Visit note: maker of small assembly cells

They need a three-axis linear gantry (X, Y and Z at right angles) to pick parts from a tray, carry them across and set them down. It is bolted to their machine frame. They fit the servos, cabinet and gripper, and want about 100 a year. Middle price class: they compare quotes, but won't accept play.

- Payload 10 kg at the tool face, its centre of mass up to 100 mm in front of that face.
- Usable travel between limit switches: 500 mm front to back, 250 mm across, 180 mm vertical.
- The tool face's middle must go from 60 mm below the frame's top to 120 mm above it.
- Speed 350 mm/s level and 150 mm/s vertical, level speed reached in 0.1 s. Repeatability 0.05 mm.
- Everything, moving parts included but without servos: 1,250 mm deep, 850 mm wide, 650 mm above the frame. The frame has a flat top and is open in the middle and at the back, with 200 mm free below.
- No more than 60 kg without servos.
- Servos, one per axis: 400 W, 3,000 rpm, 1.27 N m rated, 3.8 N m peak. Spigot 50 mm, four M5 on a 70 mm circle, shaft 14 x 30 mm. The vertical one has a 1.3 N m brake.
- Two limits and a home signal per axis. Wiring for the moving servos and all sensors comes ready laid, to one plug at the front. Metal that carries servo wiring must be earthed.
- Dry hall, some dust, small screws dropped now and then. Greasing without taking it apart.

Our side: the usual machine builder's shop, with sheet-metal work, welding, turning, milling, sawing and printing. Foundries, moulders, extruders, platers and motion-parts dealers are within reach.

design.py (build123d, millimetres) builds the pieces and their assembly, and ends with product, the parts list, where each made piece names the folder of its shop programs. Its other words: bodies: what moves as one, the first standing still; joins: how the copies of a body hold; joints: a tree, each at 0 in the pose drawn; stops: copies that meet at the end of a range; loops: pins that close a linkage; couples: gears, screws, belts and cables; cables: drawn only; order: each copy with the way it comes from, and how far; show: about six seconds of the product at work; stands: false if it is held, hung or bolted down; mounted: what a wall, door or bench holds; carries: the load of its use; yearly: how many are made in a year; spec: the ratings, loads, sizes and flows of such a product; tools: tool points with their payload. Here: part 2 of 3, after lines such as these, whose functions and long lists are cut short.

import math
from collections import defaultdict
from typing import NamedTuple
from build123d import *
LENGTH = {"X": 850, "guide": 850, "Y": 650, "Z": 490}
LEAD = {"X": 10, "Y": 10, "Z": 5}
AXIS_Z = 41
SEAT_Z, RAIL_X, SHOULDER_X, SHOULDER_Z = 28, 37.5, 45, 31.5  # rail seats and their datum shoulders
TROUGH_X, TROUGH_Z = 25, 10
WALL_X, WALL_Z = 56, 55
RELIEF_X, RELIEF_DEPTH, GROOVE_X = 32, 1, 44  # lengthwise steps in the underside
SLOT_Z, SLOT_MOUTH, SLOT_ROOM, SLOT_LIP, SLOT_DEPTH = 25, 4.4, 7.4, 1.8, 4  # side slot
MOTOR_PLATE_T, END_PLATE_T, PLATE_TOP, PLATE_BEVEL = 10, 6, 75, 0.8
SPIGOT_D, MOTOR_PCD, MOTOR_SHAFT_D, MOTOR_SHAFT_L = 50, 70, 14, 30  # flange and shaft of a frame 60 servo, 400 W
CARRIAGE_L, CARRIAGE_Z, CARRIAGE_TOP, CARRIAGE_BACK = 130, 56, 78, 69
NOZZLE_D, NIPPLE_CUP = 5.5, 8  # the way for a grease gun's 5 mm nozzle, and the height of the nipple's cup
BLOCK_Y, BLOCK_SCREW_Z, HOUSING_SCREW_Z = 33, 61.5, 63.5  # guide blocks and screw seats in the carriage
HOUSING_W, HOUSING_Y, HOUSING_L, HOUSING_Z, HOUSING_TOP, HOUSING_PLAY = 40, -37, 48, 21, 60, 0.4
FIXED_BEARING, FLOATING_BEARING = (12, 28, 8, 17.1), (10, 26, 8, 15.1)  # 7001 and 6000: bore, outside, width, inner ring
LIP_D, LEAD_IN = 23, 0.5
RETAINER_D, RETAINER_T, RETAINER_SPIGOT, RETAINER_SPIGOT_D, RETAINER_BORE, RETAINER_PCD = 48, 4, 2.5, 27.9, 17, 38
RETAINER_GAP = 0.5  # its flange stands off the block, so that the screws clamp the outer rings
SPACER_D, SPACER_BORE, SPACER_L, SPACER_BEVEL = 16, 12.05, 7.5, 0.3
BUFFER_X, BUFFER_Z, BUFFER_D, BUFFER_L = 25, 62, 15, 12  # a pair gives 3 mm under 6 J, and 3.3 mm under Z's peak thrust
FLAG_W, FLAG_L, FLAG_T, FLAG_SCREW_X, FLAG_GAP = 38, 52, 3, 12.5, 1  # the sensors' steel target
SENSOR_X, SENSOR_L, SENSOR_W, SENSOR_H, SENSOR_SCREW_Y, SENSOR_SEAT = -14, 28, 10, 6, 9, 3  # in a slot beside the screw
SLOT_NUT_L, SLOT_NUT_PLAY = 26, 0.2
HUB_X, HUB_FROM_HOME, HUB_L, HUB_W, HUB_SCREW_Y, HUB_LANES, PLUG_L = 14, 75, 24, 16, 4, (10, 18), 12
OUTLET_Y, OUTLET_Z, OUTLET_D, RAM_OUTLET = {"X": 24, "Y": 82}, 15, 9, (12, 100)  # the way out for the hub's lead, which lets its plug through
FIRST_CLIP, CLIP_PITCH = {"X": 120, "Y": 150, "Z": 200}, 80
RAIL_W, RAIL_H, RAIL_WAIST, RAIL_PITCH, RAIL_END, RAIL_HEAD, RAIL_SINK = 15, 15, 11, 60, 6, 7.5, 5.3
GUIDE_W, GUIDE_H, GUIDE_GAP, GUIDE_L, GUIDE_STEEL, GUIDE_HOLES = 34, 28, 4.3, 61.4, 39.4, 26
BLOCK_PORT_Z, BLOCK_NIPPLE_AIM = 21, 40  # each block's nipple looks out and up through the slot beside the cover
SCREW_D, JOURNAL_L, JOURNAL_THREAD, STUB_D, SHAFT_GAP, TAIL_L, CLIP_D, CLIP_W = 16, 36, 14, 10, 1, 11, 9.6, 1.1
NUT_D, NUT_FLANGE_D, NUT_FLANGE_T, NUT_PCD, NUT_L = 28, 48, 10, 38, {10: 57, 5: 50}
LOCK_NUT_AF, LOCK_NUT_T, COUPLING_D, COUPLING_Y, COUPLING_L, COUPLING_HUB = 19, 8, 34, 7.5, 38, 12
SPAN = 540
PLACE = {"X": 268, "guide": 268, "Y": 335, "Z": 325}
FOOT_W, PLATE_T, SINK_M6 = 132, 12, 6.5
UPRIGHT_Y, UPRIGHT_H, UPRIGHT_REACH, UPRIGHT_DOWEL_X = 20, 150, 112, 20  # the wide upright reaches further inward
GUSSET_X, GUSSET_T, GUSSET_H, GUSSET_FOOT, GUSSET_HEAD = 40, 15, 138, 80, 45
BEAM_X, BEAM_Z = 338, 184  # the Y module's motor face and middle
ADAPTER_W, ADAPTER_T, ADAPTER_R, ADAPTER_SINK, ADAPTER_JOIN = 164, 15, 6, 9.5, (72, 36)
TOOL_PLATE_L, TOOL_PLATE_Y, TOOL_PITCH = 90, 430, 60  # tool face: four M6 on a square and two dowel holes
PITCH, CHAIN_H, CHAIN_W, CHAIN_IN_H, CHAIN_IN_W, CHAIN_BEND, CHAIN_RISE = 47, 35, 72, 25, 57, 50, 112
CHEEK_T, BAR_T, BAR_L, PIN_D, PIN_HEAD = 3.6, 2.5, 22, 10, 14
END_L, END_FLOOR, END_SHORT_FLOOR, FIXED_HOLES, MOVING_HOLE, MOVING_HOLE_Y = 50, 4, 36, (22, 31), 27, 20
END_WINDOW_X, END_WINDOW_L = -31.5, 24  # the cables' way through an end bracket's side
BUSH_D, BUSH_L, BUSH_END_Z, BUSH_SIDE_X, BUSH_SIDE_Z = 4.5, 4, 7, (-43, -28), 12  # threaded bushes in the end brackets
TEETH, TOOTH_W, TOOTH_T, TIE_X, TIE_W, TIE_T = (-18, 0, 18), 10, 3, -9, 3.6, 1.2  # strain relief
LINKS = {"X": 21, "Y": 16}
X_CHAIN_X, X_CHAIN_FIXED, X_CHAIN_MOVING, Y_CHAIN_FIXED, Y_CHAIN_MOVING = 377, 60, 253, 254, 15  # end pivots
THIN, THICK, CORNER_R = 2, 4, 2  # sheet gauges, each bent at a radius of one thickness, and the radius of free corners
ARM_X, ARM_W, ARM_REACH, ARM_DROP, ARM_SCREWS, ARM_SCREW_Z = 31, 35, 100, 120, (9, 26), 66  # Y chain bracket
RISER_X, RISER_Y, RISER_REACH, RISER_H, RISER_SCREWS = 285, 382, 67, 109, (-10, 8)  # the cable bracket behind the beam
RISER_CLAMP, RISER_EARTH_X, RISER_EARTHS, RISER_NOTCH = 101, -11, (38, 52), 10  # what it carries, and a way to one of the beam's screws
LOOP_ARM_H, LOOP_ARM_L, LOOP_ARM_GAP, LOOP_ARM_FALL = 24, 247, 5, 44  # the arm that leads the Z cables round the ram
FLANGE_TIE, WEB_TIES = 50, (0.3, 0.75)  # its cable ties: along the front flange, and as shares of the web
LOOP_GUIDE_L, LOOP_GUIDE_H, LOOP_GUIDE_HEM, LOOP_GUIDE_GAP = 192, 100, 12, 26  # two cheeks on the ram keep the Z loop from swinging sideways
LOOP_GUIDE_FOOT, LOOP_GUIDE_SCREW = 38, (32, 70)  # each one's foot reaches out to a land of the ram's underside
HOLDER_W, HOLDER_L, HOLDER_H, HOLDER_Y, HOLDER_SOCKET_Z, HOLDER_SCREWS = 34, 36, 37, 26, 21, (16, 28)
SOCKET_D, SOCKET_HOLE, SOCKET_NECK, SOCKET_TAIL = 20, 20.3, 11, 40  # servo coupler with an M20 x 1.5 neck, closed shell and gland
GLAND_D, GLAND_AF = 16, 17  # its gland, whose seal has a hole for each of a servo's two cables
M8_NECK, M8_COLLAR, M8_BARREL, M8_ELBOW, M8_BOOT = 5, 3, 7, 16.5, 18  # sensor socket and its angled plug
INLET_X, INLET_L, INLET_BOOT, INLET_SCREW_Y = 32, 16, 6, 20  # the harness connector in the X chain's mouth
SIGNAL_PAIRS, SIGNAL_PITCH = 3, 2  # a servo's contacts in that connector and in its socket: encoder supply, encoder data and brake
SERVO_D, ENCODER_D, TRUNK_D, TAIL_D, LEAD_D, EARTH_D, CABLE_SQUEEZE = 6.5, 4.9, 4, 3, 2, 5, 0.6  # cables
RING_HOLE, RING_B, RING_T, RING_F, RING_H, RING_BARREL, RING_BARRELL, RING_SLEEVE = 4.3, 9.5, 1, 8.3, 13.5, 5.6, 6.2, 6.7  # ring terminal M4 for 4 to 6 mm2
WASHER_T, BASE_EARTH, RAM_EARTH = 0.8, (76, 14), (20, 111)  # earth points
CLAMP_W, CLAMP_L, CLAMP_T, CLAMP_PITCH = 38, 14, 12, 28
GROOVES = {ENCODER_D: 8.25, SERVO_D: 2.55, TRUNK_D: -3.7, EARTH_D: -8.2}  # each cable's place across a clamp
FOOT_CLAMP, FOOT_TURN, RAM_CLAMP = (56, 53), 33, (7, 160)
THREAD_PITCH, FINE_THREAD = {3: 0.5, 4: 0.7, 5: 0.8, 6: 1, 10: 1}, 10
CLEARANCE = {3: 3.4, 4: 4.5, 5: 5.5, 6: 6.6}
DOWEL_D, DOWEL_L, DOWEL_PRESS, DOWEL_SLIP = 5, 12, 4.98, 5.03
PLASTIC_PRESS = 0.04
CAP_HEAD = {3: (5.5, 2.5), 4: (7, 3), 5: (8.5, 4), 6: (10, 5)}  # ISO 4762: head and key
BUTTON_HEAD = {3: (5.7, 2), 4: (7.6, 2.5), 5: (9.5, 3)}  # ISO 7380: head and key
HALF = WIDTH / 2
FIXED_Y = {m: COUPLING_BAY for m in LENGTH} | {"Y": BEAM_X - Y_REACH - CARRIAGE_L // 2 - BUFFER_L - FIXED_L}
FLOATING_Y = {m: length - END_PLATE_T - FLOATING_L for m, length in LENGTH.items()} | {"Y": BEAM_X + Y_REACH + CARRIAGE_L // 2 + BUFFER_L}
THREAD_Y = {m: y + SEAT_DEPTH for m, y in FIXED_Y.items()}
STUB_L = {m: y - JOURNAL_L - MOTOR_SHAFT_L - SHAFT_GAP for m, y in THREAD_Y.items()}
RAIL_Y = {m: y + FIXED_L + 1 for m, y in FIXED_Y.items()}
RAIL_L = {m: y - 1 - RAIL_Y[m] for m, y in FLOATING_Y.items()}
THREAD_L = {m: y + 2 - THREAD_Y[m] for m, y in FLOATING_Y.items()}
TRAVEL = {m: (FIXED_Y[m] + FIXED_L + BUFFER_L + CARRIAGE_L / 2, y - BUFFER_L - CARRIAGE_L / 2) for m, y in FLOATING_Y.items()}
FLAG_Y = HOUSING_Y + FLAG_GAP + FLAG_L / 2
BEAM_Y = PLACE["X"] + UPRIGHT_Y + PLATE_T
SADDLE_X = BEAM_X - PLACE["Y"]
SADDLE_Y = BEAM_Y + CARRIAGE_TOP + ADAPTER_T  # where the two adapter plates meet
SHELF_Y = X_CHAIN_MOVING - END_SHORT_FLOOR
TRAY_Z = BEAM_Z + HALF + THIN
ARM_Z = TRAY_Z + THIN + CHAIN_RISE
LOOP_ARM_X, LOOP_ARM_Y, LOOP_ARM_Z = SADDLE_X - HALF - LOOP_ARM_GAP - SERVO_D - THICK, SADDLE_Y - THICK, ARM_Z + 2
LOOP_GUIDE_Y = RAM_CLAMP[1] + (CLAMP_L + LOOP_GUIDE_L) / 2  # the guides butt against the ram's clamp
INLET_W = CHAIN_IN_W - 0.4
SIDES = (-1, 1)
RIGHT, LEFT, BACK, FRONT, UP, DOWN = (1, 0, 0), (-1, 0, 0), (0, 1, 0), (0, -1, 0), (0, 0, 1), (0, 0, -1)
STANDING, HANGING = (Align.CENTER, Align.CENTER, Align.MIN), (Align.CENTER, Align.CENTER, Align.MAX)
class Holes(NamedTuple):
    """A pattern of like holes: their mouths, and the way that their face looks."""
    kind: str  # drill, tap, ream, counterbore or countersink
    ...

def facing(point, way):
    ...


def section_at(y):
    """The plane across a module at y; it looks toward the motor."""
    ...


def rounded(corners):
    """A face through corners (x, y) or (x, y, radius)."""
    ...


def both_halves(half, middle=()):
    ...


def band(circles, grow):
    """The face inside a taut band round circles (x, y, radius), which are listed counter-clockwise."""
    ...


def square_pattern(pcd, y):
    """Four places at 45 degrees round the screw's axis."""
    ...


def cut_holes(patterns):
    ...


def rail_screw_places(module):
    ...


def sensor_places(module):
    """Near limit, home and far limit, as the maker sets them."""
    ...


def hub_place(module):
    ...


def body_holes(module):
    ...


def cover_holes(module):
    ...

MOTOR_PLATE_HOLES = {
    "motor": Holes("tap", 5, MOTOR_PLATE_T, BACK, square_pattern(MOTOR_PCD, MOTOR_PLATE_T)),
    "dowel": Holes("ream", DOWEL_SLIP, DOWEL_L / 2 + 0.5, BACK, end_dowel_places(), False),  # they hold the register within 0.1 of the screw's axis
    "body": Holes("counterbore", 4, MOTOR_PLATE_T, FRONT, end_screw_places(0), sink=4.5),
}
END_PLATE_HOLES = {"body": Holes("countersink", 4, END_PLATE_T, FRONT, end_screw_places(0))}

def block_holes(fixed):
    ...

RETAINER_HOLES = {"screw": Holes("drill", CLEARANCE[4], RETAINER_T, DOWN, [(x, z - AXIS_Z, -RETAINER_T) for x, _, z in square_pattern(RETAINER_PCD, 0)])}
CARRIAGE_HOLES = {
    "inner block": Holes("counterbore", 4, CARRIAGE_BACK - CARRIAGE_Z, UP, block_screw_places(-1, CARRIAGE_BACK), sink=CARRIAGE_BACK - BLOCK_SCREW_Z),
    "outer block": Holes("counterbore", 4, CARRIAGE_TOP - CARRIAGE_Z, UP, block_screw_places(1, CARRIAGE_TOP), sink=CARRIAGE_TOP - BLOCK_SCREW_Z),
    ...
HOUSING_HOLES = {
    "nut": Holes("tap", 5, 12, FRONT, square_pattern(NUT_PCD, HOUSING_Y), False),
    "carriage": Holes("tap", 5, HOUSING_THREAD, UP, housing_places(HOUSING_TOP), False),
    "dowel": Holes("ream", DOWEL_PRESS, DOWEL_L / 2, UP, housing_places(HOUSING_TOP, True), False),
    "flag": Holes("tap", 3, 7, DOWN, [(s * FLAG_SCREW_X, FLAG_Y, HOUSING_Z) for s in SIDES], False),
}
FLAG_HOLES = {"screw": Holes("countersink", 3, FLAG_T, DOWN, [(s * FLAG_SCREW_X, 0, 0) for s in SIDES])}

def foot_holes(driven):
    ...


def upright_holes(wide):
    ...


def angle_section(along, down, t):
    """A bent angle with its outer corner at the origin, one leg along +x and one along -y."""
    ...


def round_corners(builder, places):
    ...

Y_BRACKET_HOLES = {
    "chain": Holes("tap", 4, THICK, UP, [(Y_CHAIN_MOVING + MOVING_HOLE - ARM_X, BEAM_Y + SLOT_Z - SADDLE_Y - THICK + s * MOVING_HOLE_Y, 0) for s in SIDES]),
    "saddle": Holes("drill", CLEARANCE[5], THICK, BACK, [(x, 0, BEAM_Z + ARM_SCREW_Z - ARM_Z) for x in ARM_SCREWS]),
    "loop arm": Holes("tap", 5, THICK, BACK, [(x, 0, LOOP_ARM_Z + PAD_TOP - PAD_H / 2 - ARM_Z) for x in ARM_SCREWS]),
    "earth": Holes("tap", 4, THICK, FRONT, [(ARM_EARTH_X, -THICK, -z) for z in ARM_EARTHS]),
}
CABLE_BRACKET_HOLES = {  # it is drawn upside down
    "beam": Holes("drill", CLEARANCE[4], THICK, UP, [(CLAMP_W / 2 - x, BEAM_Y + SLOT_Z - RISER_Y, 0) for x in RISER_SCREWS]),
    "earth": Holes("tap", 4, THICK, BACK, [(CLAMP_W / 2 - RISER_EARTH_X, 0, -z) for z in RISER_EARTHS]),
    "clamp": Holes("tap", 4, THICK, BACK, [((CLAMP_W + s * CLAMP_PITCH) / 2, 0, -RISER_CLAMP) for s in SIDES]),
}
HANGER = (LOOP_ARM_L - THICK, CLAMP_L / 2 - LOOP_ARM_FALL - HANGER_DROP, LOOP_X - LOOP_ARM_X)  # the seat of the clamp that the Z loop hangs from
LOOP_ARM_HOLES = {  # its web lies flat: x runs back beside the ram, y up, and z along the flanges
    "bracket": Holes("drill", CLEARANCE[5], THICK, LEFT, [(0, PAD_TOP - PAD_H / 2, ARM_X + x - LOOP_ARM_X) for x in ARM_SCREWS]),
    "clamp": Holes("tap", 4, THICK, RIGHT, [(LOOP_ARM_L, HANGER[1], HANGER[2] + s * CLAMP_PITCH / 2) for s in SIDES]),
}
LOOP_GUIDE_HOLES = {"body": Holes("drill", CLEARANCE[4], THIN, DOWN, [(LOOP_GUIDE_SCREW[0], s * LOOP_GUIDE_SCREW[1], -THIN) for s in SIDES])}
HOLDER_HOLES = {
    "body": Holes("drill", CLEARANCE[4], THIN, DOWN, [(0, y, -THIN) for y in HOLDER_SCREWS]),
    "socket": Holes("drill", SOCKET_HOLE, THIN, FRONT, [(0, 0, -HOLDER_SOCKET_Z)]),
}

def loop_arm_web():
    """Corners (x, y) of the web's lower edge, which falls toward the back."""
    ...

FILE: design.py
def make_loop_guide():
    """An angle whose free edge is hemmed away from the cables; turned end for end, it serves the other side."""
    with BuildPart() as guide:
        with BuildSketch(section_at(0)):
            with Locations((2 * THIN, LOOP_GUIDE_HEM - LOOP_GUIDE_H)):
                SlotOverall(2 * LOOP_GUIDE_HEM, 4 * THIN, rotation=90)
                SlotOverall(2 * (LOOP_GUIDE_HEM - THIN), 2 * THIN, rotation=90, mode=Mode.SUBTRACT)
                Rectangle(4 * THIN, LOOP_GUIDE_HEM, align=(Align.CENTER, Align.MIN), mode=Mode.SUBTRACT)
            add(angle_section(LOOP_GUIDE_FOOT, LOOP_GUIDE_H - LOOP_GUIDE_HEM, THIN))
        extrude(amount=LOOP_GUIDE_L / 2, both=True)
        round_corners(guide, [(LOOP_GUIDE_FOOT, s * LOOP_GUIDE_L / 2, -THIN / 2) for s in SIDES])
        cut_holes(LOOP_GUIDE_HOLES)
    return guide.part


def make_socket_holder():
    with BuildPart() as holder:
        with BuildSketch(Plane.YZ):
            add(angle_section(HOLDER_L, HOLDER_H, THIN))
        extrude(amount=HOLDER_W / 2, both=True)
        round_corners(holder, [(s * HOLDER_W / 2, *tip) for s in SIDES for tip in ((HOLDER_L, -THIN / 2), (THIN / 2, -HOLDER_H))])
        cut_holes(HOLDER_HOLES)
    return holder.part


CLAMP_HOLES = {"screw": Holes("drill", CLEARANCE[4], CLAMP_T, UP, [(s * CLAMP_PITCH / 2, 0, CLAMP_T) for s in SIDES])}


def make_cable_clamp():
    with BuildPart() as clamp:
        with BuildSketch():
            RectangleRounded(CLAMP_W, CLAMP_L, 3)
        extrude(amount=CLAMP_T)
        with BuildSketch(section_at(0)):
            for right, left in ((ENCODER_D, SERVO_D), (TRUNK_D, EARTH_D)):  # two cables share a groove, whose roof presses on both
                add(band([(GROOVES[d], k * (d / 2 - CABLE_SQUEEZE), d / 2) for d, k in ((right, -1), (right, 1), (left, 1), (left, -1))], 0))
        extrude(amount=CLAMP_L / 2, both=True, mode=Mode.SUBTRACT)
        cut_holes(CLAMP_HOLES)
    return clamp.part


# ======== Bought parts
def rail_section(play):
    w, n, h = RAIL_W / 2 + play, RAIL_WAIST / 2 + play, RAIL_H
    return rounded(both_halves([(w, -play), (w, h * 0.45), (n, h * 0.58), (n, h * 0.68), (w, h * 0.8), (w, h * 0.95 + play), (w - h * 0.05, h + play)]))


def rail_holes(module):
    return {"screw": Holes("counterbore", 4, RAIL_H, UP, [(0, y, RAIL_H) for y in rail_screw_places(module)], sink=RAIL_SINK)}


def make_rail(module):
    with BuildPart() as rail:
        with BuildSketch(section_at(0)):
            add(rail_section(0))
        extrude(amount=RAIL_L[module], dir=BACK)
        with Locations(*rail_holes(module)["screw"].mouths):
            CounterBoreHole(CLEARANCE[4] / 2, RAIL_HEAD / 2, RAIL_SINK)
    return rail.part


GUIDE_BLOCK_HOLES = {
    "screw": Holes("tap", 4, 5, UP, [(i * GUIDE_HOLES / 2, k * GUIDE_HOLES / 2, GUIDE_H) for i in SIDES for k in SIDES], False),
    "grease": Holes("tap", 4, 6, BACK, [(0, GUIDE_L / 2, BLOCK_PORT_Z)], False),
}


def make_guide_block():
    with BuildPart() as block:
        with Locations((0, 0, GUIDE_GAP)):
            Box(GUIDE_W, GUIDE_STEEL, GUIDE_H - GUIDE_GAP, align=STANDING)
            chamfer(block.edges().filter_by(Axis.Y).group_by(Axis.Z)[-1], 0.5)
            Box(GUIDE_W - 1, GUIDE_L - 3, GUIDE_H - GUIDE_GAP - 1, align=STANDING)  # ball returns
            Box(GUIDE_W - 2, GUIDE_L, GUIDE_H - GUIDE_GAP - 2, align=STANDING)  # end seals
        with BuildSketch(section_at(0)):
            add(rail_section(0.05))
        extrude(amount=GUIDE_L / 2, both=True, mode=Mode.SUBTRACT)
        cut_holes(GUIDE_BLOCK_HOLES)
        with Locations((0, GUIDE_L / 2 - 6.5, BLOCK_PORT_Z)):  # grease way from the nipple to the tracks
            Cylinder(0.75, BLOCK_PORT_Z - RAIL_H, align=HANGING, mode=Mode.SUBTRACT)
    return block.part


def make_ball_screw(module):
    """Journals h6 for a fixed bearing pair of 12 and a floating bearing of 10; the ball thread starts at z = 0."""
    length, journal = THREAD_L[module], FIXED_BEARING[0]
    with BuildPart() as screw:
        Cylinder(SCREW_D / 2, length, align=STANDING)
        chamfer(screw.edges().filter_by(GeomType.CIRCLE), 0.8)
        Cylinder(journal / 2, JOURNAL_L, align=HANGING)
        Cylinder(STUB_D / 2, JOURNAL_L + STUB_L[module], align=HANGING)
        Cylinder(FLOATING_BEARING[0] / 2, length + TAIL_L, align=STANDING)
        ends = screw.edges().filter_by(GeomType.CIRCLE).sort_by(Axis.Z)
        chamfer([ends[0], ends[-1]], LEAD_IN)
        for z, d, width in ((length + FLOATING_BEARING[2], CLIP_D, CLIP_W), (JOURNAL_THREAD - JOURNAL_L, journal - 1.4, 1.5)):  # circlip groove, thread relief
            with BuildSketch(Plane.XY.offset(z)):
                Circle(SCREW_D / 2)
                Circle(d / 2, mode=Mode.SUBTRACT)
            extrude(amount=width, mode=Mode.SUBTRACT)
    return screw.part


NUT_HOLES = {
    "screw": Holes("drill", CLEARANCE[5], NUT_FLANGE_T, DOWN, [(x, z - AXIS_Z, -NUT_FLANGE_T) for x, _, z in square_pattern(NUT_PCD, 0)]),
    "grease": Holes("tap", 6, 7, DOWN, [(NUT_PCD / 2, 0, -NUT_FLANGE_T)], False),
}


def make_ball_nut(lead):
    """A DIN 69051 flange, ordered with its grease port in the face in place of one hole: the guide blocks cover the flats."""
    with BuildPart() as nut:
        Cylinder(NUT_FLANGE_D / 2, NUT_FLANGE_T, align=HANGING)
        Box(NUT_FLANGE_D, HOUSING_W, NUT_FLANGE_T, align=HANGING, mode=Mode.INTERSECT)
        Cylinder(NUT_D / 2 - 0.01, NUT_L[lead] - NUT_FLANGE_T, align=STANDING)  # g6
        chamfer(nut.edges().filter_by(GeomType.CIRCLE).sort_by(Axis.Z)[-1], 0.8)
        Hole(SCREW_D / 2)
        with Locations((0, 0, -NUT_FLANGE_T), (0, 0, NUT_L[lead] - NUT_FLANGE_T)):  # wipers
            Cylinder(SCREW_D / 2 + 3, 2, mode=Mode.SUBTRACT)
        cut_holes(NUT_HOLES)
        with Locations((-NUT_PCD / 2, 0, 0)):
            Hole(CLEARANCE[5] / 2)
        with Locations(facing((0, 0, -2.5), RIGHT)):  # grease way from the nipple to the balls
            Cylinder(1, NUT_PCD / 2, align=STANDING, mode=Mode.SUBTRACT)
    return nut.part


def make_inner_ring(bore, outside, width, race):
    with BuildPart() as ring:
        Cylinder(race / 2, width, align=STANDING)
        Hole(bore / 2)
    return ring.part


def make_outer_ring(bore, outside, width, race):
    with BuildPart() as ring:
        Cylinder(outside / 2, width, align=STANDING)
        Hole(race / 2 + 0.03)
        with Locations((0, 0, 0), (0, 0, width)):  # the seals lie below the ring's faces
            Cylinder(outside / 2 - 2.5, 0.6, mode=Mode.SUBTRACT)
    return ring.part


def make_lock_nut():
    with BuildPart() as nut:
        with BuildSketch():
            RegularPolygon(LOCK_NUT_AF / 2, 6, major_radius=False)
        extrude(amount=LOCK_NUT_T - 2)
        Cylinder(LOCK_NUT_AF / 2 - 0.5, LOCK_NUT_T, align=STANDING)  # locking collar
        Hole(FIXED_BEARING[0] / 2)
    return nut.part


def make_circlip():
    with BuildPart() as clip:
        with BuildSketch():
            with Locations((0, 0.4)):
                Circle(CLIP_D / 2 + 1.4)
            with Locations((0, -5.5)):
                RectangleRounded(8.4, 4, 1)
                Rectangle(2.4, 6, mode=Mode.SUBTRACT)
            Circle(CLIP_D / 2, mode=Mode.SUBTRACT)
            with Locations((-2.7, -6), (2.7, -6)):
                Circle(0.75, mode=Mode.SUBTRACT)
        extrude(amount=1)
    return clip.part


def make_coupling():
    """Two clamp hubs, and a spacer between two disc packs, which together take parallel offset; the motor's shaft enters at z = 0."""
    hub, joint = COUPLING_HUB, 3
    with BuildPart() as coupling:
        with Locations((0, 0, 0), (0, 0, COUPLING_L - hub)):
            Cylinder(COUPLING_D / 2, hub, align=STANDING)
        with Locations((0, 0, COUPLING_L / 2)):
            Cylinder(COUPLING_D / 2, COUPLING_L - 2 * (hub + joint))
        chamfer(coupling.edges().filter_by(GeomType.CIRCLE), LEAD_IN)
        with Locations((0, 0, hub + joint / 2), (0, 0, COUPLING_L - hub - joint / 2)):
            Cylinder(COUPLING_D / 2 - 1, 1)
            with PolarLocations(12.5, 4, 45):
                Cylinder(2.5, joint)
        Hole(STUB_D / 2)
        Cylinder(MOTOR_SHAFT_D / 2, hub, align=STANDING, mode=Mode.SUBTRACT)
        with Locations((0, 0, COUPLING_L / 2)):
            Cylinder(MOTOR_SHAFT_D / 2 + 0.5, COUPLING_L - 2 * hub, mode=Mode.SUBTRACT)
        for z in (hub / 2, COUPLING_L - hub / 2):  # each hub's slit and pinch screw
            with Locations((COUPLING_D / 4, 0, z)):
                Box(COUPLING_D / 2, 1, hub, mode=Mode.SUBTRACT)
            with Locations(facing((11, 4, z), BACK)):
                Cylinder(3.1, COUPLING_D / 2, align=STANDING, mode=Mode.SUBTRACT)
                add(make_cap_screw(3, 12))
    return coupling.part


def make_buffer():
    with BuildPart() as buffer:
        Cylinder(BUFFER_D / 2, BUFFER_L, align=STANDING)
        fillet(buffer.edges().sort_by(Axis.Z)[-1], 1.5)
        Cylinder(2, 6, align=HANGING)
    return buffer.part


def make_grease_nipple():
    """Its cup looks along +y."""
    with BuildPart() as nipple:
        with BuildSketch():
            RegularPolygon(4.5, 6, major_radius=False)
        extrude(amount=12.5)
        Cylinder(3, 5.5, align=HANGING)
        with Locations(facing((0, 5.5, NIPPLE_CUP), BACK)):
            Cylinder(3, 3, align=HANGING)
            Cone(1, 2.4, 1.4, align=HANGING, mode=Mode.SUBTRACT)
            Cylinder(0.9, 5.5, align=HANGING, mode=Mode.SUBTRACT)
        with Locations((0, 0, NIPPLE_CUP + 1.5)):
            Cylinder(1.25, 16, align=HANGING, mode=Mode.SUBTRACT)
    return nipple.part


def make_block_nipple():
    """Its cup leans 45 degrees toward +x."""
    with BuildPart() as nipple:
        with BuildSketch():
            RegularPolygon(3, 6, major_radius=False)
        extrude(amount=5)
        Cylinder(2, 4.5, align=HANGING)
        with Locations(facing((0, 0, 3), (1, 0, 1))):
            Cylinder(1.9, 5.5, align=STANDING)
            Cylinder(0.6, 5.5, align=STANDING, mode=Mode.SUBTRACT)
            with Locations((0, 0, 5.5)):
                Cone(0.6, 1.5, 0.9, align=HANGING, mode=Mode.SUBTRACT)
        with Locations((0, 0, 3.6)):
            Cylinder(0.9, 8.1, align=HANGING, mode=Mode.SUBTRACT)
    return nipple.part


SLOT_NUT_HOLES = {"screw": Holes("tap", 3, SLOT_DEPTH - 2 * SLOT_NUT_PLAY, UP, [(0, s * SENSOR_SCREW_Y, -SLOT_NUT_PLAY) for s in SIDES])}


def make_slot_nut():
    """Drawn pulled up against the slot's lips; z = 0 is the face that the slot lies in."""
    tongue, wing = SLOT_MOUTH / 2 - SLOT_NUT_PLAY, SLOT_ROOM / 2 - SLOT_NUT_PLAY
    with BuildPart() as nut:
        with BuildSketch(section_at(0)):
            add(rounded(both_halves([(wing, SLOT_NUT_PLAY - SLOT_DEPTH, 0.4), (wing, -SLOT_LIP, 0.4), (tongue, -SLOT_LIP), (tongue, -SLOT_NUT_PLAY)])))
        extrude(amount=SLOT_NUT_L / 2, both=True)
        cut_holes(SLOT_NUT_HOLES)
    return nut.part


def make_sensor():
    with BuildPart() as sensor:
        with BuildSketch():
            RectangleRounded(SENSOR_W, SENSOR_L, 1)
        extrude(amount=SENSOR_H)
        with Locations(*[(0, s * SENSOR_SCREW_Y, SENSOR_H) for s in SIDES]):
            CounterBoreHole(CLEARANCE[3] / 2, 3.1, SENSOR_H - SENSOR_SEAT)
    return sensor.part


# Lane, end and the side of the key, for near limit, home, far limit and the hub's own lead
HUB_PORTS = ((HUB_LANES[0], -1, 1), (HUB_LANES[0], 1, 1), (HUB_LANES[1], 1, 1), (HUB_LANES[1], -1, -1))


def make_sensor_hub():
    with BuildPart() as hub:
        with BuildSketch():
            RectangleRounded(HUB_W, HUB_L, 0.5)
        extrude(amount=SENSOR_H)
        with Locations(*[(0, s * HUB_SCREW_Y, SENSOR_H) for s in SIDES]):
            CounterBoreHole(CLEARANCE[3] / 2, 3.1, SENSOR_H - SENSOR_SEAT)
        for x, end, key in HUB_PORTS:
            with Locations(Location((x - HUB_X, end * HUB_L / 2, 0), (0, 0, 90 - 90 * end))):
                add(make_keyed_plug(key, 0), mode=Mode.SUBTRACT)
    return hub.part


def make_keyed_plug(key, press=PLASTIC_PRESS):
    side = 2.5 + press / 2
    with BuildPart(mode=Mode.PRIVATE) as plug:
        with BuildSketch(section_at(0)):
            with Locations((0, SENSOR_H / 2)):
                RectangleRounded(7, SENSOR_H - 0.4, 1)
        extrude(amount=PLUG_L, dir=BACK)
        with BuildSketch(section_at(0)):  # keyed nose
            Polygon(*[(key * x, z) for x, z in ((-side, 1.2), (side, 1.2), (side, 3.6), (1.3, 4.8), (-side, 4.8))[::key]], align=None)
        extrude(amount=4, dir=FRONT)
    return plug.part


def make_lead_clip():
    with BuildPart() as clip:
        with BuildSketch(section_at(0)):
            with Locations((0, 3.4)):
                RectangleRounded(HUB_W, 6.8, 1)
                RectangleRounded(HUB_W - 2, 5.4, 0.5, mode=Mode.SUBTRACT)
            with Locations((1, 6.5)):
                Rectangle(1.5, 2, mode=Mode.SUBTRACT)
        extrude(amount=6, both=True)
    return clip.part


def make_grommet():
    wall = HALF - WALL_X
    with BuildPart() as grommet:
        Cylinder(OUTLET_D / 2, wall, align=HANGING)
        with Locations((0, 0, 0), (0, 0, -wall - 1)):
            Cylinder(OUTLET_D / 2 + 0.4, 1, align=STANDING)
        Hole(TAIL_D / 2 + 0.1)
    return grommet.part


def make_sensor_socket():
    """An M8 panel connector, IEC 61076-2-104, with five pins."""
    with BuildPart() as socket:
        with BuildSketch():
            RegularPolygon(6.5, 6, major_radius=False)
        extrude(amount=M8_COLLAR)
        Cylinder(FINE_THREAD / 2, M8_NECK, align=HANGING)
        Cylinder(4, M8_COLLAR + M8_BARREL, align=STANDING)
        with BuildSketch(Plane.XY.offset(M8_COLLAR + M8_BARREL)):
            Circle(2.9)
            with PolarLocations(1.7, 5, angular_range=300):
                Circle(0.4, mode=Mode.SUBTRACT)
        extrude(amount=-M8_BARREL + 1, mode=Mode.SUBTRACT)
    return socket.part


def make_trunk_plug():
    """Drawn on its socket's origin; the cable leaves along +x."""
    with BuildPart() as plug:
        with Locations((0, 0, M8_COLLAR + 0.5)):  # coupling nut
            Cylinder(5, M8_BARREL + 1, align=STANDING)
            chamfer(plug.edges().filter_by(GeomType.CIRCLE), 0.4)
            Cylinder(4.5, M8_ELBOW + 1, align=STANDING)
            fillet(plug.edges().sort_by(Axis.Z)[-1], 2)
            Cylinder(4, M8_BARREL - 0.5, align=STANDING, mode=Mode.SUBTRACT)
        with Locations(facing((0, 0, M8_ELBOW), RIGHT)):
            Cone(3.5, TRUNK_D / 2 + 0.7, M8_BOOT, align=STANDING)
    return plug.part


def make_servo_socket():
    """A bulkhead cable coupler: its metal shell closes round the contacts, and its gland grips both cables' sheaths."""
    with BuildPart() as socket:
        Cylinder(SOCKET_D / 2 + 2, 4, align=STANDING)
        chamfer(socket.edges().sort_by(Axis.Z)[-1], 0.4)
        Cylinder(SOCKET_D / 2, SOCKET_NECK, align=HANGING)
        Cylinder(SOCKET_D / 2 - 1, SOCKET_TAIL - 8, align=HANGING)
        with BuildSketch(Plane.XY.offset(8 - SOCKET_TAIL)):  # gland nut
            RegularPolygon(GLAND_AF / 2, 6, major_radius=False)
        extrude(amount=-5)
        Cylinder(GLAND_D / 2, SOCKET_TAIL, align=HANGING)
        fillet(socket.edges().sort_by(Axis.Z)[0], 1.5)
        with BuildSketch(Plane.XY.offset(4)):
            Circle(8)
            Circle(6, mode=Mode.SUBTRACT)
            with Locations((0, 6)):  # keyway
                Rectangle(1.5, 2)
            with PolarLocations(4, 4, 22.5, 180):  # phases and earth
                Circle(0.6)
            with Locations((0, -3.5)), GridLocations(SIGNAL_PITCH, SIGNAL_PITCH, SIGNAL_PAIRS, 2):  # encoder and brake
                Circle(0.4)
        extrude(amount=-10, mode=Mode.SUBTRACT)
    return socket.part


def make_socket_nut():
    with BuildPart() as nut:
        with BuildSketch():
            RegularPolygon(SOCKET_D / 2 + 2, 6, major_radius=False)
            Circle(SOCKET_D / 2, mode=Mode.SUBTRACT)
        extrude(amount=-3)
    return nut.part


INLET_MIDDLE = (END_FLOOR - CHAIN_H / 2 + CHAIN_IN_H / 2) / 2
INLET_HOLES = {
    "screw": Holes("tap", 3, 7, UP, [(-INLET_X - 11, s * INLET_SCREW_Y, CHAIN_IN_H / 2) for s in SIDES], False),
    "lock": Holes("tap", 4, 8, LEFT, [(-INLET_X - INLET_L, s * 24.5, INLET_MIDDLE - 2) for s in SIDES], False),
}


def make_harness_connector():
    """Drawn in the fixed end's frame. One plug carries all its contacts: it enters the shroud one way only, and two screws lock it."""
    floor = END_FLOOR - CHAIN_H / 2
    with BuildPart() as connector:
        with Locations((-INLET_X - INLET_L / 2, 0, floor)):
            Box(INLET_L, INLET_W, CHAIN_IN_H / 2 - floor, align=STANDING)
        with BuildSketch(Plane.YZ.offset(-INLET_X)):  # the potted entry of the cables
            RectangleRounded(CHAIN_IN_W - 4, SERVO_D + 5, 3)
        extrude(amount=INLET_BOOT)
        with BuildSketch(Plane.YZ.offset(-INLET_X - INLET_L)):
            with Locations((0, INLET_MIDDLE)):
                add(rounded(both_halves([(20.5, -10.5, 1), (20.5, 4), (14, 10.5)])))
                with Locations((-14, -3), (-4, -3)):  # the servos' modules: phases and earth below, brake and encoder above
                    with GridLocations(5, 5, 2, 2):
                        Circle(0.8, mode=Mode.SUBTRACT)
                    with Locations((0, 8)), GridLocations(SIGNAL_PITCH, SIGNAL_PITCH, SIGNAL_PAIRS, 2):
                        Circle(0.4, mode=Mode.SUBTRACT)
                with Locations((6.5, 0)), GridLocations(2.5, 3.5, 3, 5):  # the sensors' module
                    Circle(0.4, mode=Mode.SUBTRACT)
                with Locations((15.5, -3)):  # the frame's earth contact
                    Circle(2, mode=Mode.SUBTRACT)
        extrude(amount=9, mode=Mode.SUBTRACT)
        cut_holes(INLET_HOLES)
    return connector.part


def add_cheeks(outer, pivot, reach):
    """A chain piece's pair of outer or inner side plates: round about the pivot, and straight as far as reach."""
    start = CHAIN_W / 2 - CHEEK_T if outer else CHAIN_IN_W / 2
    with BuildSketch(section_at(start), section_at(-start - CHEEK_T), mode=Mode.PRIVATE) as cheeks:
        with Locations((pivot + reach / 2, 0)):
            Rectangle(abs(reach), CHAIN_H)
        with Locations((pivot, 0)):
            Circle(CHAIN_H / 2)
            Circle(PIN_HEAD / 2 + 0.1 if outer else PIN_D / 2, mode=Mode.SUBTRACT)
    extrude(cheeks.sketch, amount=CHEEK_T, dir=BACK)


def add_webs(x0, x1, pivots):
    """The side plates' full thickness from x0 to x1, clear of the neighbours' round ends."""
    thickness = (CHAIN_W - CHAIN_IN_W) / 2
    with BuildSketch(section_at(CHAIN_IN_W / 2), section_at(-CHAIN_W / 2), mode=Mode.PRIVATE) as webs:
        with Locations(((x0 + x1) / 2, 0)):
            Rectangle(x1 - x0, CHAIN_H)
        with Locations(*[(x, 0) for x in pivots]):
            Circle(CHAIN_H / 2 + 0.4, mode=Mode.SUBTRACT)
    extrude(webs.sketch, amount=thickness, dir=BACK)


def make_chain_link():
    with BuildPart() as link:
        add_webs((PITCH - BAR_L) / 2, (PITCH + BAR_L) / 2, (0, PITCH))
        add_cheeks(True, 0, PITCH / 2)
        add_cheeks(False, PITCH, -PITCH / 2)
        with BuildSketch(section_at(0)):
            for s, length in ((1, BAR_L + 2), (-1, PITCH - 4)):  # a bar on the inside of the bend, a closed back on the outside
                with Locations((PITCH / 2, s * (CHAIN_IN_H + BAR_T) / 2)):
                    RectangleRounded(length, BAR_T, 1)
        extrude(amount=CHAIN_IN_W / 2, both=True)
    return link.part


def add_comb():
    """An end bracket's strain relief: teeth with heads, just under the cables."""
    root, top = CHAIN_H / 2 + 0.5, -SERVO_D / 2
    with Locations((2 - root, 0, top)):
        Box(4, CHAIN_IN_W, CHAIN_H / 2 + top, align=HANGING)
    with BuildSketch(Plane.XY.offset(top), mode=Mode.PRIVATE) as teeth:
        with Locations(*[(TIE_X - 1, y) for y in TEETH]):
            Rectangle(8, TOOTH_W)
        with Locations(*[(TIE_X + 4, y) for y in TEETH]):
            Rectangle(3, TOOTH_W + 2)
    extrude(teeth.sketch, amount=TOOTH_T, dir=DOWN)


ON_TOOTH = {ENCODER_D: -(SERVO_D + ENCODER_D) / 2, SERVO_D: 0, TRUNK_D: (SERVO_D + TRUNK_D) / 2, EARTH_D: 0}  # how far from the middle of its tooth a cable lies


def tie_round(width, thickness, outermost):
    """A cable tie, drawn tight round a bar whose top is z = 0 and the cables on it; outermost: those that it touches (y, diameter), from +y."""
    corners = [(i * (width / 2 - 0.1), -thickness / 2 + k * (thickness / 2 - 0.1), 0.1) for i, k in ((-1, 1), (-1, -1), (1, -1), (1, 1))]
    reach = max(abs(y) + d / 2 for y, d in outermost)
    circles = (corners if reach < width / 2 else corners[1:3]) + [(y, d / 2, d / 2) for y, d in outermost]
    with BuildPart() as tie:
        with BuildSketch(Plane.YZ):
            add(band(circles, TIE_T))
            add(band(circles, 0), mode=Mode.SUBTRACT)
        extrude(amount=TIE_W / 2, both=True)
        with Locations((0, 0, -thickness)):
            Box(6.2, 6.4, 4.6, align=HANGING)
    return tie.part


def make_cable_tie():
    return tie_round(TOOTH_W, TOOTH_T, [(ON_TOOTH[d], d) for d in (TRUNK_D, SERVO_D, ENCODER_D)])


def make_earth_tie():
    return tie_round(TOOTH_W, TOOTH_T, [(ON_TOOTH[EARTH_D], EARTH_D)])


def make_arm_tie():
    return tie_round(LOOP_ARM_H, THICK, [(GROOVES[d], d) for d in (ENCODER_D, SERVO_D, EARTH_D)])


END_BUSHES = {"end": Holes("drill", BUSH_D, BUSH_L, LEFT, [(-END_L, i * (CHAIN_W + CHAIN_IN_W) / 4, k * BUSH_END_Z) for i in SIDES for k in SIDES], False)}
MOVING_BUSHES = END_BUSHES | {"side": Holes("drill", BUSH_D, BUSH_L, BACK, [(x, CHAIN_W / 2, k * BUSH_SIDE_Z) for x in BUSH_SIDE_X for k in SIDES], False)}


def make_chain_bush():
    with BuildPart() as bush:
        Cylinder((BUSH_D + PLASTIC_PRESS) / 2, BUSH_L, align=HANGING)
        Hole(1.25)
    return bush.part

def make_chain_fixed_end():
    root = CHAIN_H / 2 + 0.5
    with BuildPart() as end:
        add_webs(-END_L, (BAR_L - PITCH) / 2, (0,))
        add_cheeks(False, 0, -root)
        add_comb()
        with Locations((-(END_L + root) / 2, 0, -CHAIN_H / 2)):
            Box(END_L - root, CHAIN_IN_W, END_FLOOR, align=STANDING)
        with Locations((6.5 - END_L, 0, CHAIN_IN_H / 2)):
            Box(13, CHAIN_IN_W, BAR_T, align=STANDING)
        with BuildSketch(section_at(0)):  # side windows for cables
            with Locations((END_WINDOW_X, 1)):
                RectangleRounded(END_WINDOW_L, 22, 3)
        extrude(amount=CHAIN_W / 2, both=True, mode=Mode.SUBTRACT)
        with Locations(*[(-x, 0, 0) for x in FIXED_HOLES], *[(-MOVING_HOLE, s * MOVING_HOLE_Y, 0) for s in SIDES]):
            Hole(CLEARANCE[4] / 2)
        with Locations(*INLET_HOLES["screw"].mouths):
            Cylinder(CLEARANCE[3] / 2, BAR_T, align=STANDING, mode=Mode.SUBTRACT)
        cut_holes(END_BUSHES)
    return end.part


def make_chain_moving_end():
    root = CHAIN_H / 2 + 0.5
    with BuildPart() as end:
        add_webs(-END_L, (BAR_L - PITCH) / 2, (0,))
        add_cheeks(True, 0, -root)
        add_comb()
        with Locations((-(END_SHORT_FLOOR + root) / 2, 0, -CHAIN_H / 2)):
            Box(END_SHORT_FLOOR - root, CHAIN_IN_W, END_FLOOR, align=STANDING)
        with Locations((-30, 0, CHAIN_IN_H / 2)):
            Box(BAR_L, CHAIN_IN_W, BAR_T, align=STANDING)
        with BuildSketch(section_at(0)):  # a window for cables on one side
            with Locations((END_WINDOW_X, 0)):
                RectangleRounded(END_WINDOW_L, 18, 3)
        extrude(amount=CHAIN_W / 2, mode=Mode.SUBTRACT)
        with Locations(*[(-MOVING_HOLE, s * MOVING_HOLE_Y, CHAIN_H / 2) for s in SIDES]):
            CounterBoreHole(CLEARANCE[4] / 2, 4.25, CHAIN_H / 2)
        cut_holes(MOVING_BUSHES)
    return end.part


def make_chain_pin():
    """Its shank is tight in the inner plate, and the outer plate turns on its head."""
    with BuildPart() as pin:
        Cylinder(PIN_HEAD / 2, (CHAIN_W - CHAIN_IN_W) / 2 - CHEEK_T + 0.5, align=STANDING)
        Cylinder((PIN_D + PLASTIC_PRESS) / 2, CHEEK_T, align=HANGING)
        ends = pin.edges().filter_by(GeomType.CIRCLE).sort_by(Axis.Z)
        chamfer([ends[0], ends[-1]], LEAD_IN)
    return pin.part


def turned_screw(d, length, head, key, top):
    """A socket screw from its head's outline; the shank points down."""
    with BuildPart(mode=Mode.PRIVATE) as screw:
        with BuildSketch(Plane.XZ):
            add(rounded([(0, -length), (0.38 * d, -length), (d / 2, 0.12 * d - length), *head, (0, top)]))
        revolve(axis=Axis.Z)
        with BuildSketch(Plane.XY.offset(top)):
            RegularPolygon(key / 2, 6, major_radius=False)
        extrude(amount=-0.65 * key, mode=Mode.SUBTRACT)
    return screw.part


def make_cap_screw(d, length):
    head, key = CAP_HEAD[d]
    return turned_screw(d, length, [(d / 2, 0), (head / 2, 0), (head / 2, 0.9 * d), (0.45 * head, d)], key, d)


def make_button_screw(d, length):
    head, key = BUTTON_HEAD[d]
    return turned_screw(d, length, [(d / 2, 0), (head / 2, 0), (head / 2, 0.1 * d), (0.32 * head, 0.55 * d, 0.4 * d)], key, 0.55 * d)


def make_countersunk_screw(d, length):
    return turned_screw(d, length, [(d / 2, -0.62 * d), (1.12 * d, 0)], BUTTON_HEAD[d][1], 0)


def make_dowel():
    with BuildPart() as dowel:
        Cylinder(DOWEL_D / 2, DOWEL_L, align=STANDING)
        chamfer(dowel.edges().filter_by(GeomType.CIRCLE), LEAD_IN)
    return dowel.part


def make_toothed_washer(d):
    with BuildPart() as washer:
        with BuildSketch():
            Circle(d)
            Circle(d / 2 + 0.15, mode=Mode.SUBTRACT)
            with PolarLocations(d, 10):
                Rectangle(2, 0.7, mode=Mode.SUBTRACT)
        extrude(amount=WASHER_T)
    return washer.part


def make_ring_terminal():
    with BuildPart() as terminal:
        with BuildSketch():
            Circle(RING_B / 2)
            with Locations((RING_F / 2 - 0.1, 0)):
                Rectangle(RING_F - 0.2, 0.85 * RING_BARREL)  # the neck, which runs into the barrel
            Circle(RING_HOLE / 2, mode=Mode.SUBTRACT)
        extrude(amount=RING_T)
        with BuildSketch(Plane.YZ.offset(RING_F - 0.8)):
            with Locations((0, RING_BARREL / 2)):
                Circle(RING_BARREL / 2)
                Circle(RING_BARREL / 2 - RING_T, mode=Mode.SUBTRACT)
        extrude(amount=RING_BARRELL)
    return terminal.part


def make_ring_sleeve():
    with BuildPart() as sleeve:
        with BuildSketch(Plane.YZ.offset(RING_F)):
            with Locations((0, RING_BARREL / 2)):
                Circle(RING_SLEEVE / 2)
                Circle(RING_BARREL / 2 + 0.03, mode=Mode.SUBTRACT)
        extrude(amount=RING_H)
        fillet(sleeve.edges().filter_by(GeomType.CIRCLE).group_by(Axis.X)[-1].sort_by(SortBy.RADIUS)[-1], 0.2)
    return sleeve.part


# ======== Where everything goes, and in which order
PLACES, BODIES, JOINS = defaultdict(list), defaultdict(list, base=[]), []
JOINTS, STOPS, COUPLES, LOOPS, CABLES = [], [], [], [], []

FRAME = {
    "X": Pos(SPAN / 2, 0, 0),
    "guide": Pos(-SPAN / 2, 0, 0),
    "Y": Plane((BEAM_X, BEAM_Y, BEAM_Z), DOWN, BACK).location,
    "Z": Plane((SADDLE_X, SADDLE_Y + ADAPTER_T + CARRIAGE_TOP, BEAM_Z + PLACE["Z"]), LEFT, FRONT).location,
}
TABLE = {m: FRAME[m] * Pos(0, PLACE[m], CARRIAGE_TOP) for m in FRAME}
LINK = {"X": ("base", "bridge"), "guide": ("base", "bridge"), "Y": ("bridge", "saddle"), "Z": ("ram", "saddle")}  # of body and carriage
SLIDE = {"X": ("base", "bridge", BACK, 1), "Y": ("bridge", "saddle", RIGHT, -1), "Z": ("saddle", "ram", UP, 1)}  # 1: away from the motor
TRAY_AT = Pos(0, BEAM_Y + SLOT_Z, TRAY_Z)
CHAIN_FRAME = {
    "X": Plane((X_CHAIN_X, X_CHAIN_FIXED, CHAIN_H / 2), BACK, UP).location,
    "Y": TRAY_AT * Plane((Y_CHAIN_FIXED, 0, THIN + CHAIN_H / 2), LEFT, UP).location,
}
CHAIN_REACH = {"X": X_CHAIN_MOVING - X_CHAIN_FIXED, "Y": Y_CHAIN_FIXED - Y_CHAIN_MOVING}
BUNDLES = {"X": {"Y": (TEETH[0], 1), "Z": (TEETH[1], 1)}, "Y": {"Z": (TEETH[1], -1)}}  # in each chain, each axis's tooth and the side of its sensor cable
EARTH_TOOTH = {"X": TEETH[2], "Y": TEETH[0]}
X_BRACKET_AT = Pos((SPAN + FOOT_W) / 2, SHELF_Y, CHAIN_RISE)
Y_BRACKET_AT = Pos(ARM_X, SADDLE_Y + THICK, ARM_Z)
CABLE_BRACKET_AT = Plane((RISER_X + CLAMP_W / 2, RISER_Y, BEAM_Z - HALF - THICK), LEFT, DOWN).location
LOOP_ARM_AT = Plane((LOOP_ARM_X, LOOP_ARM_Y, LOOP_ARM_Z), BACK, RIGHT).location
CLAMP_AT = {  # the cables pass under each clamp along its y
    "foot": TABLE["X"] * Plane((*FOOT_CLAMP, PLATE_T), BACK, UP).location,
    "riser": CABLE_BRACKET_AT * Plane((CLAMP_W / 2, 0, -RISER_CLAMP), LEFT, BACK).location,
    "hanger": LOOP_ARM_AT * Plane(HANGER, UP, LEFT).location,
    "ram": FRAME["Z"] * Plane((*RAM_CLAMP, RELIEF_DEPTH), LEFT, DOWN).location,
}
LOOP_GUIDES_AT = [FRAME["Z"] * Location((RAM_CLAMP[0] + s * LOOP_GUIDE_GAP / 2, LOOP_GUIDE_Y, 0), (0, 0, 90 - 90 * s)) for s in SIDES]
HOLDER_AT = FRAME["Z"] * Pos(0, HOLDER_Y, RELIEF_DEPTH)
TOOL_AT = FRAME["Z"] * Pos(0, TOOL_PLATE_Y, -PLATE_T)


def point(frame, local):
    return (frame * Pos(*local)).position


def way(frame, local):
    return point(frame, local) - frame.position


def put(piece, body, *places):
    """Adds copies of a piece to a body, and gives their names."""
    names = [f"{piece}-{len(PLACES[piece]) + k + 1}" for k in range(len(places))]
    PLACES[piece] += places
    BODIES[body] += names
    return names


def come(names, frame=Pos(), side=UP, travel=100):
    return {"put": names, "from": way(frame, side), "travel": travel}


def group(name, steps, *arrival):
    return [{"group": name, "steps": steps}, come(["@" + name], *arrival)]


def fasten(piece, body, frame, holes, travel=40):
    """The step that puts a screw or the like into each hole of a pattern."""
    return come(put(piece, body, *[frame * facing(mouth, holes.face) * Pos(0, 0, -holes.sink) for mouth in holes.mouths]), frame, holes.face, travel)


def pin(host, body, frame, holes):
    """The step that presses dowels half way into a piece."""
    step = fasten("Dowel", body, frame, holes._replace(sink=DOWEL_L / 2))
    JOINS.extend([dowel, host, "press"] for dowel in step["put"])
    return step


def fit_spindle(module, fixed, floating):
    """The ball screw with its nut, bearings and coupling, between two bearing blocks."""
    frame, (still, moving), turning = FRAME[module], LINK[module], module + " screw"
    carriage = frame * Pos(0, PLACE[module], 0)

    def on_axis(y):
        return frame * Plane((0, y, AXIS_Z), UP, BACK).location

    def bearing(kind, y):
        return put(f"{kind} bearing inner ring", turning, on_axis(y)) + put(f"{kind} bearing outer ring", still, on_axis(y))

    thread_y, retainer_y = THREAD_Y[module], FIXED_Y[module] - RETAINER_GAP
    bearing_y, nut_at = retainer_y + RETAINER_SPIGOT, on_axis(PLACE[module] + HOUSING_Y)
    screw = put(f"{module} ball screw", turning, on_axis(thread_y))
    nut = put(f"{module} ball nut", moving, nut_at)
    housing = put("Nut housing", moving, carriage)
    coupling = put("Coupling", turning, on_axis(COUPLING_Y))
    flag_at = carriage * Pos(0, FLAG_Y, HOUSING_Z - FLAG_T)
    JOINS.append([coupling[0], screw[0], "clamp"])
    JOINTS.append({"name": turning, "type": "hinge", "on": still, "moves": turning, "at": on_axis(thread_y).position, "axis": way(frame, BACK)})
    COUPLES.append({"follows": turning, "drive": module, "ratio": -SLIDE[module][3] * 360 / LEAD[module], "between": screw + nut, "unit": True})
    return [
        come(screw + nut, frame),
        come(housing, frame, BACK, LENGTH[module]),
        fasten("Cap screw M5x20", moving, nut_at, NUT_HOLES["screw"]),  # finger-tight until the carriage is on
        fasten("Grease nipple", moving, nut_at, NUT_HOLES["grease"]),
        pin(housing[0], moving, carriage, HOUSING_HOLES["dowel"]),
        come(put("Sensor flag", moving, flag_at), frame, DOWN),
        fasten("Countersunk screw M3x8", moving, flag_at, FLAG_HOLES["screw"]),
        *group(f"{module} fixed bearing", [
            come(fixed, frame),
            come(bearing("Fixed", bearing_y + FIXED_BEARING[2]), frame, FRONT),
            come(bearing("Fixed", bearing_y), frame, FRONT),
            come(put("Retainer", still, on_axis(retainer_y)), frame, FRONT),
            fasten("Cap screw M4x12", still, on_axis(retainer_y), RETAINER_HOLES["screw"]),
        ], frame, FRONT),
        come(put("Spacer", turning, on_axis(bearing_y - SPACER_L)), frame, FRONT),
        come(put("Lock nut", turning, on_axis(bearing_y - SPACER_L - LOCK_NUT_T)), frame, FRONT),
        come(coupling, frame, FRONT),
        come(bearing("Floating", thread_y + THREAD_L[module]), frame, BACK),
        come(put("Circlip", turning, on_axis(thread_y + THREAD_L[module] + FLOATING_BEARING[2] + 0.05)), frame, BACK),
        come(floating, frame, BACK),
    ]


def outlet_seat(module):
    """Where the hub's lead leaves a module; its x is the way that an angled plug's cable goes."""
    holes = body_holes(module)["socket" if module == "Z" else "outlet"]
    return FRAME[module] * Plane(holes.mouths[0], BACK if module == "Z" else FRONT, holes.face).location


def fit_sensors(module, holes):
    """The sensors slide in their slot, and a driver passes beside the ball screw to set or change them."""
    frame, still, hub_y, outlet = FRAME[module], LINK[module][0], hub_place(module), outlet_seat(module)
    sensors = [frame * Pos(SENSOR_X, y, TROUGH_Z) for y in sensor_places(module)]
    hub = put("Sensor hub", still, frame * Pos(HUB_X, hub_y, TROUGH_Z))
    plugs = [put("Sensor plug" if key > 0 else "Hub plug", still, frame * Location((x, hub_y + end * HUB_L / 2, TROUGH_Z), (0, 0, 90 - 90 * end))) for x, end, key in HUB_PORTS]
    clips = put("Lead clip", still, *[frame * Pos(HUB_X, y, TROUGH_Z) for y in range(FIRST_CLIP[module], round(hub_y) - 40, CLIP_PITCH)])
    JOINS.extend([[*plug, *hub, "press"] for plug in plugs] + [[clip, f"{module} body-1", "glue"] for clip in clips])
    return [
        come(put("Slot nut", still, *sensors), frame, BACK, LENGTH[module]),
        come(put("Sensor", still, *sensors) + hub + clips, frame),
        *[fasten("Button screw M3x6", still, at, SLOT_NUT_HOLES["screw"]._replace(sink=-SENSOR_SEAT - SLOT_NUT_PLAY)) for at in sensors],
        fasten("Button screw M3x8", still, frame, holes["hub"]._replace(sink=-SENSOR_SEAT)),
        come(put("Grommet" if module == "X" else "Sensor socket", still, outlet), outlet, UP, 40),
        *[come(plug, frame, (0, end, 0), 8) for plug, (_, end, _) in zip(plugs, HUB_PORTS)],
    ]


def fit_guide_blocks(module, end):
    """The pair at one end of the carriage, with their nipples outward."""
    frame, moving, port = FRAME[module], LINK[module][1], GUIDE_BLOCK_HOLES["grease"].mouths[0]
    blocks = [frame * Location((s * RAIL_X, PLACE[module] + end * BLOCK_Y, SEAT_Z), (0, 0, 90 - 90 * end)) for s in SIDES]
    aims = [Vector(s * end, 0, math.tan(math.radians(BLOCK_NIPPLE_AIM))) for s in SIDES]
    nipples = put("Block nipple", moving, *[at * Plane(port, aim, BACK).location for at, aim in zip(blocks, aims)])
    return [come(put("Guide block", moving, *blocks), frame, (0, end, 0), LENGTH[module]), come(nipples, frame, (0, end, 0), 10)]


def build_module(module):
    """All of a module but its cover."""
    frame, (still, moving), holes, driven = FRAME[module], LINK[module], body_holes(module), module in LEAD
    size = module if driven else "X"
    carriage_at, fixed_at, floating_at = (frame * Pos(0, y, 0) for y in (PLACE[module], FIXED_Y[module], FLOATING_Y[module]))
    rails = [frame * Pos(s * RAIL_X, RAIL_Y[module], SEAT_Z) for s in SIDES]
    body = put(f"{module.capitalize()} body", still, frame)
    fixed, floating = put("Fixed block", still, fixed_at), put("Floating block", still, floating_at)
    carriage = put("Carriage", moving, carriage_at)
    buffers = [fasten("Buffer", still, at, block_holes(is_fixed)["buffer"], 15) for at, is_fixed in ((fixed_at, True), (floating_at, False))]
    steps = [
        come(body, frame),
        *(fit_sensors(module, holes) if driven else []),
        come(put(f"{size} rail", still, *rails), frame),
        *[fasten("Cap screw M4x16", still, rail, rail_holes(module)["screw"]) for rail in rails],
        *[step for end in SIDES for step in fit_guide_blocks(module, end)],
        pin(body[0], still, frame, holes["block dowel"]),
    ]
    if driven:
        on, moves, axis, sense = SLIDE[module]
        ends = [sense * (y - PLACE[module]) for y in TRAVEL[module]]
        JOINTS.append({"name": module, "type": "slide", "on": on, "moves": moves, "at": point(carriage_at, (0, 0, AXIS_Z)), "axis": axis, "range": sorted(ends)})
        STOPS.extend({"joint": module, "at": at, "between": carriage + pair["put"][:1]} for at, pair in zip(ends, buffers))
        steps += group(f"{module} spindle", fit_spindle(module, fixed, floating), frame)
    else:
        steps.append(come(fixed + floating, frame))
    steps += [
        fasten("Cap screw M5x25", still, fixed_at, block_holes(True)["wing"]),
        buffers[0],
        come(carriage, frame),  # its shoulder is pushed against the left rail's blocks
        fasten("Cap screw M4x10", moving, carriage_at, CARRIAGE_HOLES["inner block"]),
        fasten("Cap screw M4x10", moving, carriage_at, CARRIAGE_HOLES["outer block"]),
    ]
    caps = [frame * Location((0, LENGTH[module], 0), (0, 0, 180))]
    if driven:
        steps += [
            fasten("Cap screw M5x12", moving, carriage_at, CARRIAGE_HOLES["housing"]),  # then the nut's upper screws are tightened near the fixed block, and its lower ones after them
            pin(body[0], still, frame, holes["plate dowel"]),
            come(put("Motor plate", still, frame), frame, FRONT),
            fasten("Cap screw M4x16", still, frame, MOTOR_PLATE_HOLES["body"]),
        ]
    else:
        caps.append(frame * Pos(0, MOTOR_PLATE_T - END_PLATE_T, 0))
    steps += [fasten("Cap screw M5x25", still, floating_at, block_holes(False)["wing"]), buffers[1]]  # this block is tightened last, where the nut holds the screw
    for cap in caps:
        steps += [come(put("End plate", still, cap), cap, FRONT), fasten("Countersunk screw M4x16", still, cap, END_PLATE_HOLES["body"])]
    return steps


def close_module(module):
    frame, still = FRAME[module], LINK[module][0]
    return [come(put(f"{module if module in LEAD else 'X'} cover", still, frame), frame), fasten("Button screw M4x10", still, frame, cover_holes(module)["cover"])]


def pin_carriage(module):
    return pin(f"Carriage-{list(FRAME).index(module) + 1}", LINK[module][1], FRAME[module] * Pos(0, PLACE[module], 0), CARRIAGE_HOLES["ear dowel"])


def build_riser(module):
    driven, table = module in LEAD, TABLE[module]
    holes, wall = foot_holes(driven), table * Pos(0, UPRIGHT_Y, PLATE_T)
    foot = put("Drive foot" if driven else "Guide foot", "bridge", table)
    return [
        pin_carriage(module),
        *group(f"{module} riser", [
            come(foot),
            pin(foot[0], "bridge", table, holes["upright dowel"]),
            come(put("Wide upright" if driven else "Narrow upright", "bridge", wall)),
            fasten("Cap screw M6x16", "bridge", table, holes["upright"]),
            come(put("Gusset", "bridge", *[wall * Pos(s * GUSSET_X, 0, 0) for s in SIDES]), side=FRONT),
            fasten("Cap screw M6x16", "bridge", table, holes["gusset"]),
            fasten("Cap screw M6x16", "bridge", wall, upright_holes(driven)["gusset"]),
        ]),
        fasten("Cap screw M6x16", "bridge", table, holes["carriage"]),
    ]


def fit_clamp(body, place, screw):
    at = CLAMP_AT[place]
    return [come(put("Cable clamp", body, at), at, UP, 20), fasten(screw, body, at, CLAMP_HOLES["screw"], 25)]


def fit_socket(body, frame, holes):
    at = frame * facing(holes.mouths[0], holes.face)
    return [come(put("Servo socket", body, at), at, UP, 50), come(put("Socket nut", body, at * Pos(0, 0, -holes.depth)), at, DOWN, 50)]


def fit_trunk_plug(module):
    at = outlet_seat(module)
    return come(put("Trunk plug", LINK[module][0], at), at, UP, 10)


def earth_seat(frame, holes, k, lead):
    return frame * Plane(holes["earth"].mouths[k], lead, holes["earth"].face).location


EARTH_AT = {  # the seats of the earth screws, one lead on each; x is the way that the lead leaves
    "base": earth_seat(FRAME["X"], body_holes("X"), 0, FRONT),
    "bridge in": earth_seat(CABLE_BRACKET_AT, CABLE_BRACKET_HOLES, 0, UP),
    "bridge out": earth_seat(CABLE_BRACKET_AT, CABLE_BRACKET_HOLES, 1, DOWN),
    "saddle in": earth_seat(Y_BRACKET_AT, Y_BRACKET_HOLES, 0, LEFT),
    "saddle out": earth_seat(Y_BRACKET_AT, Y_BRACKET_HOLES, 1, LEFT),
    "ram": earth_seat(FRAME["Z"], body_holes("Z"), 0, BACK),
}


def fit_earth(seat):
    at, body = EARTH_AT[seat], seat.split()[0]
    ring = at * Pos(0, 0, WASHER_T)
    stack = put("Toothed washer", body, at), put("Ring terminal", body, ring) + put("Ring sleeve", body, ring), put("Button screw M4x8", body, ring * Pos(0, 0, RING_T))
    return [come(names, at, UP, 12) for names in stack]


def bond(body, frame, holes, screw="Button screw M4x16", washer="Toothed washer", travel=40):
    """Screws with toothed washers on bare seats, which carry the earth between a sheet piece and its neighbour."""
    return [fasten(washer, body, frame, holes, travel), fasten(screw, body, frame, holes._replace(sink=-WASHER_T), travel)]


def fit_loop_guide(at):
    return [come(put("Loop guide", "ram", at), at, DOWN), *bond("ram", at, LOOP_GUIDE_HOLES["body"], "Button screw M4x10")]


def fit_loop_arm():
    edge, arm = loop_arm_web(), put("Loop arm", "saddle", LOOP_ARM_AT)
    start, slope = Vector(*edge[1], THICK) + (0, LOOP_ARM_H / 2, 0), Vector(edge[2]) - Vector(edge[1])
    seats = [Plane((THICK, LOOP_ARM_H / 2, FLANGE_TIE), DOWN, RIGHT), *[Plane(start + slope * share, slope, UP) for share in WEB_TIES]]
    ties = put("Arm tie", "saddle", *[LOOP_ARM_AT * seat.location for seat in seats])
    JOINS.extend([tie, *arm, "tie"] for tie in ties)
    return [come(arm, side=LEFT, travel=160), *bond("saddle", LOOP_ARM_AT, LOOP_ARM_HOLES["bracket"], "Button screw M5x12", "Toothed washer M5", 15),
            *fit_clamp("saddle", "hanger", "Button screw M4x16"), {"put": ties, "in_place": "tied"}]


def chain_headings(axis, move=0):
    """Each link's slope: the lower run lies flat, the bend rolls along the chain, and the upper run stays level."""
    reach, start, bend = CHAIN_REACH[axis] + SLIDE[axis][3] * move, LINKS[axis] / 2, CHAIN_BEND
    for _ in range(60):
        headings = [min(180, max(0, (k + 1 - start) * bend)) for k in range(LINKS[axis])]
        start += (reach / PITCH - sum(math.cos(math.radians(h)) for h in headings)) / 2
        bend *= (PITCH * sum(math.sin(math.radians(h)) for h in headings) / CHAIN_RISE) ** 0.7
    return headings


def chain_bends(axis, move=0):
    headings = chain_headings(axis, move)
    return [after - before for before, after in zip([0] + headings, headings + [180])]


def working_pivots(axis):
    """The pivots that the bend reaches; the links before and after them never turn."""
    bent = [k for y in TRAVEL[axis] for k, angle in enumerate(chain_bends(axis, SLIDE[axis][3] * (y - PLACE[axis]))) if angle]
    return range(min(bent), max(bent) + 1)


def chain_links(axis):
    """Body and place of each link."""
    links, at, working = [], CHAIN_FRAME[axis], working_pivots(axis)
    for k, angle in enumerate(chain_bends(axis)[:-1]):
        at *= Rot(0, -angle, 0)
        links.append((LINK[axis][0] if k < working[0] else LINK[axis][1] if k >= working[-1] else f"{axis} chain link {k + 1}", at))
        at *= Pos(PITCH, 0, 0)
    return links
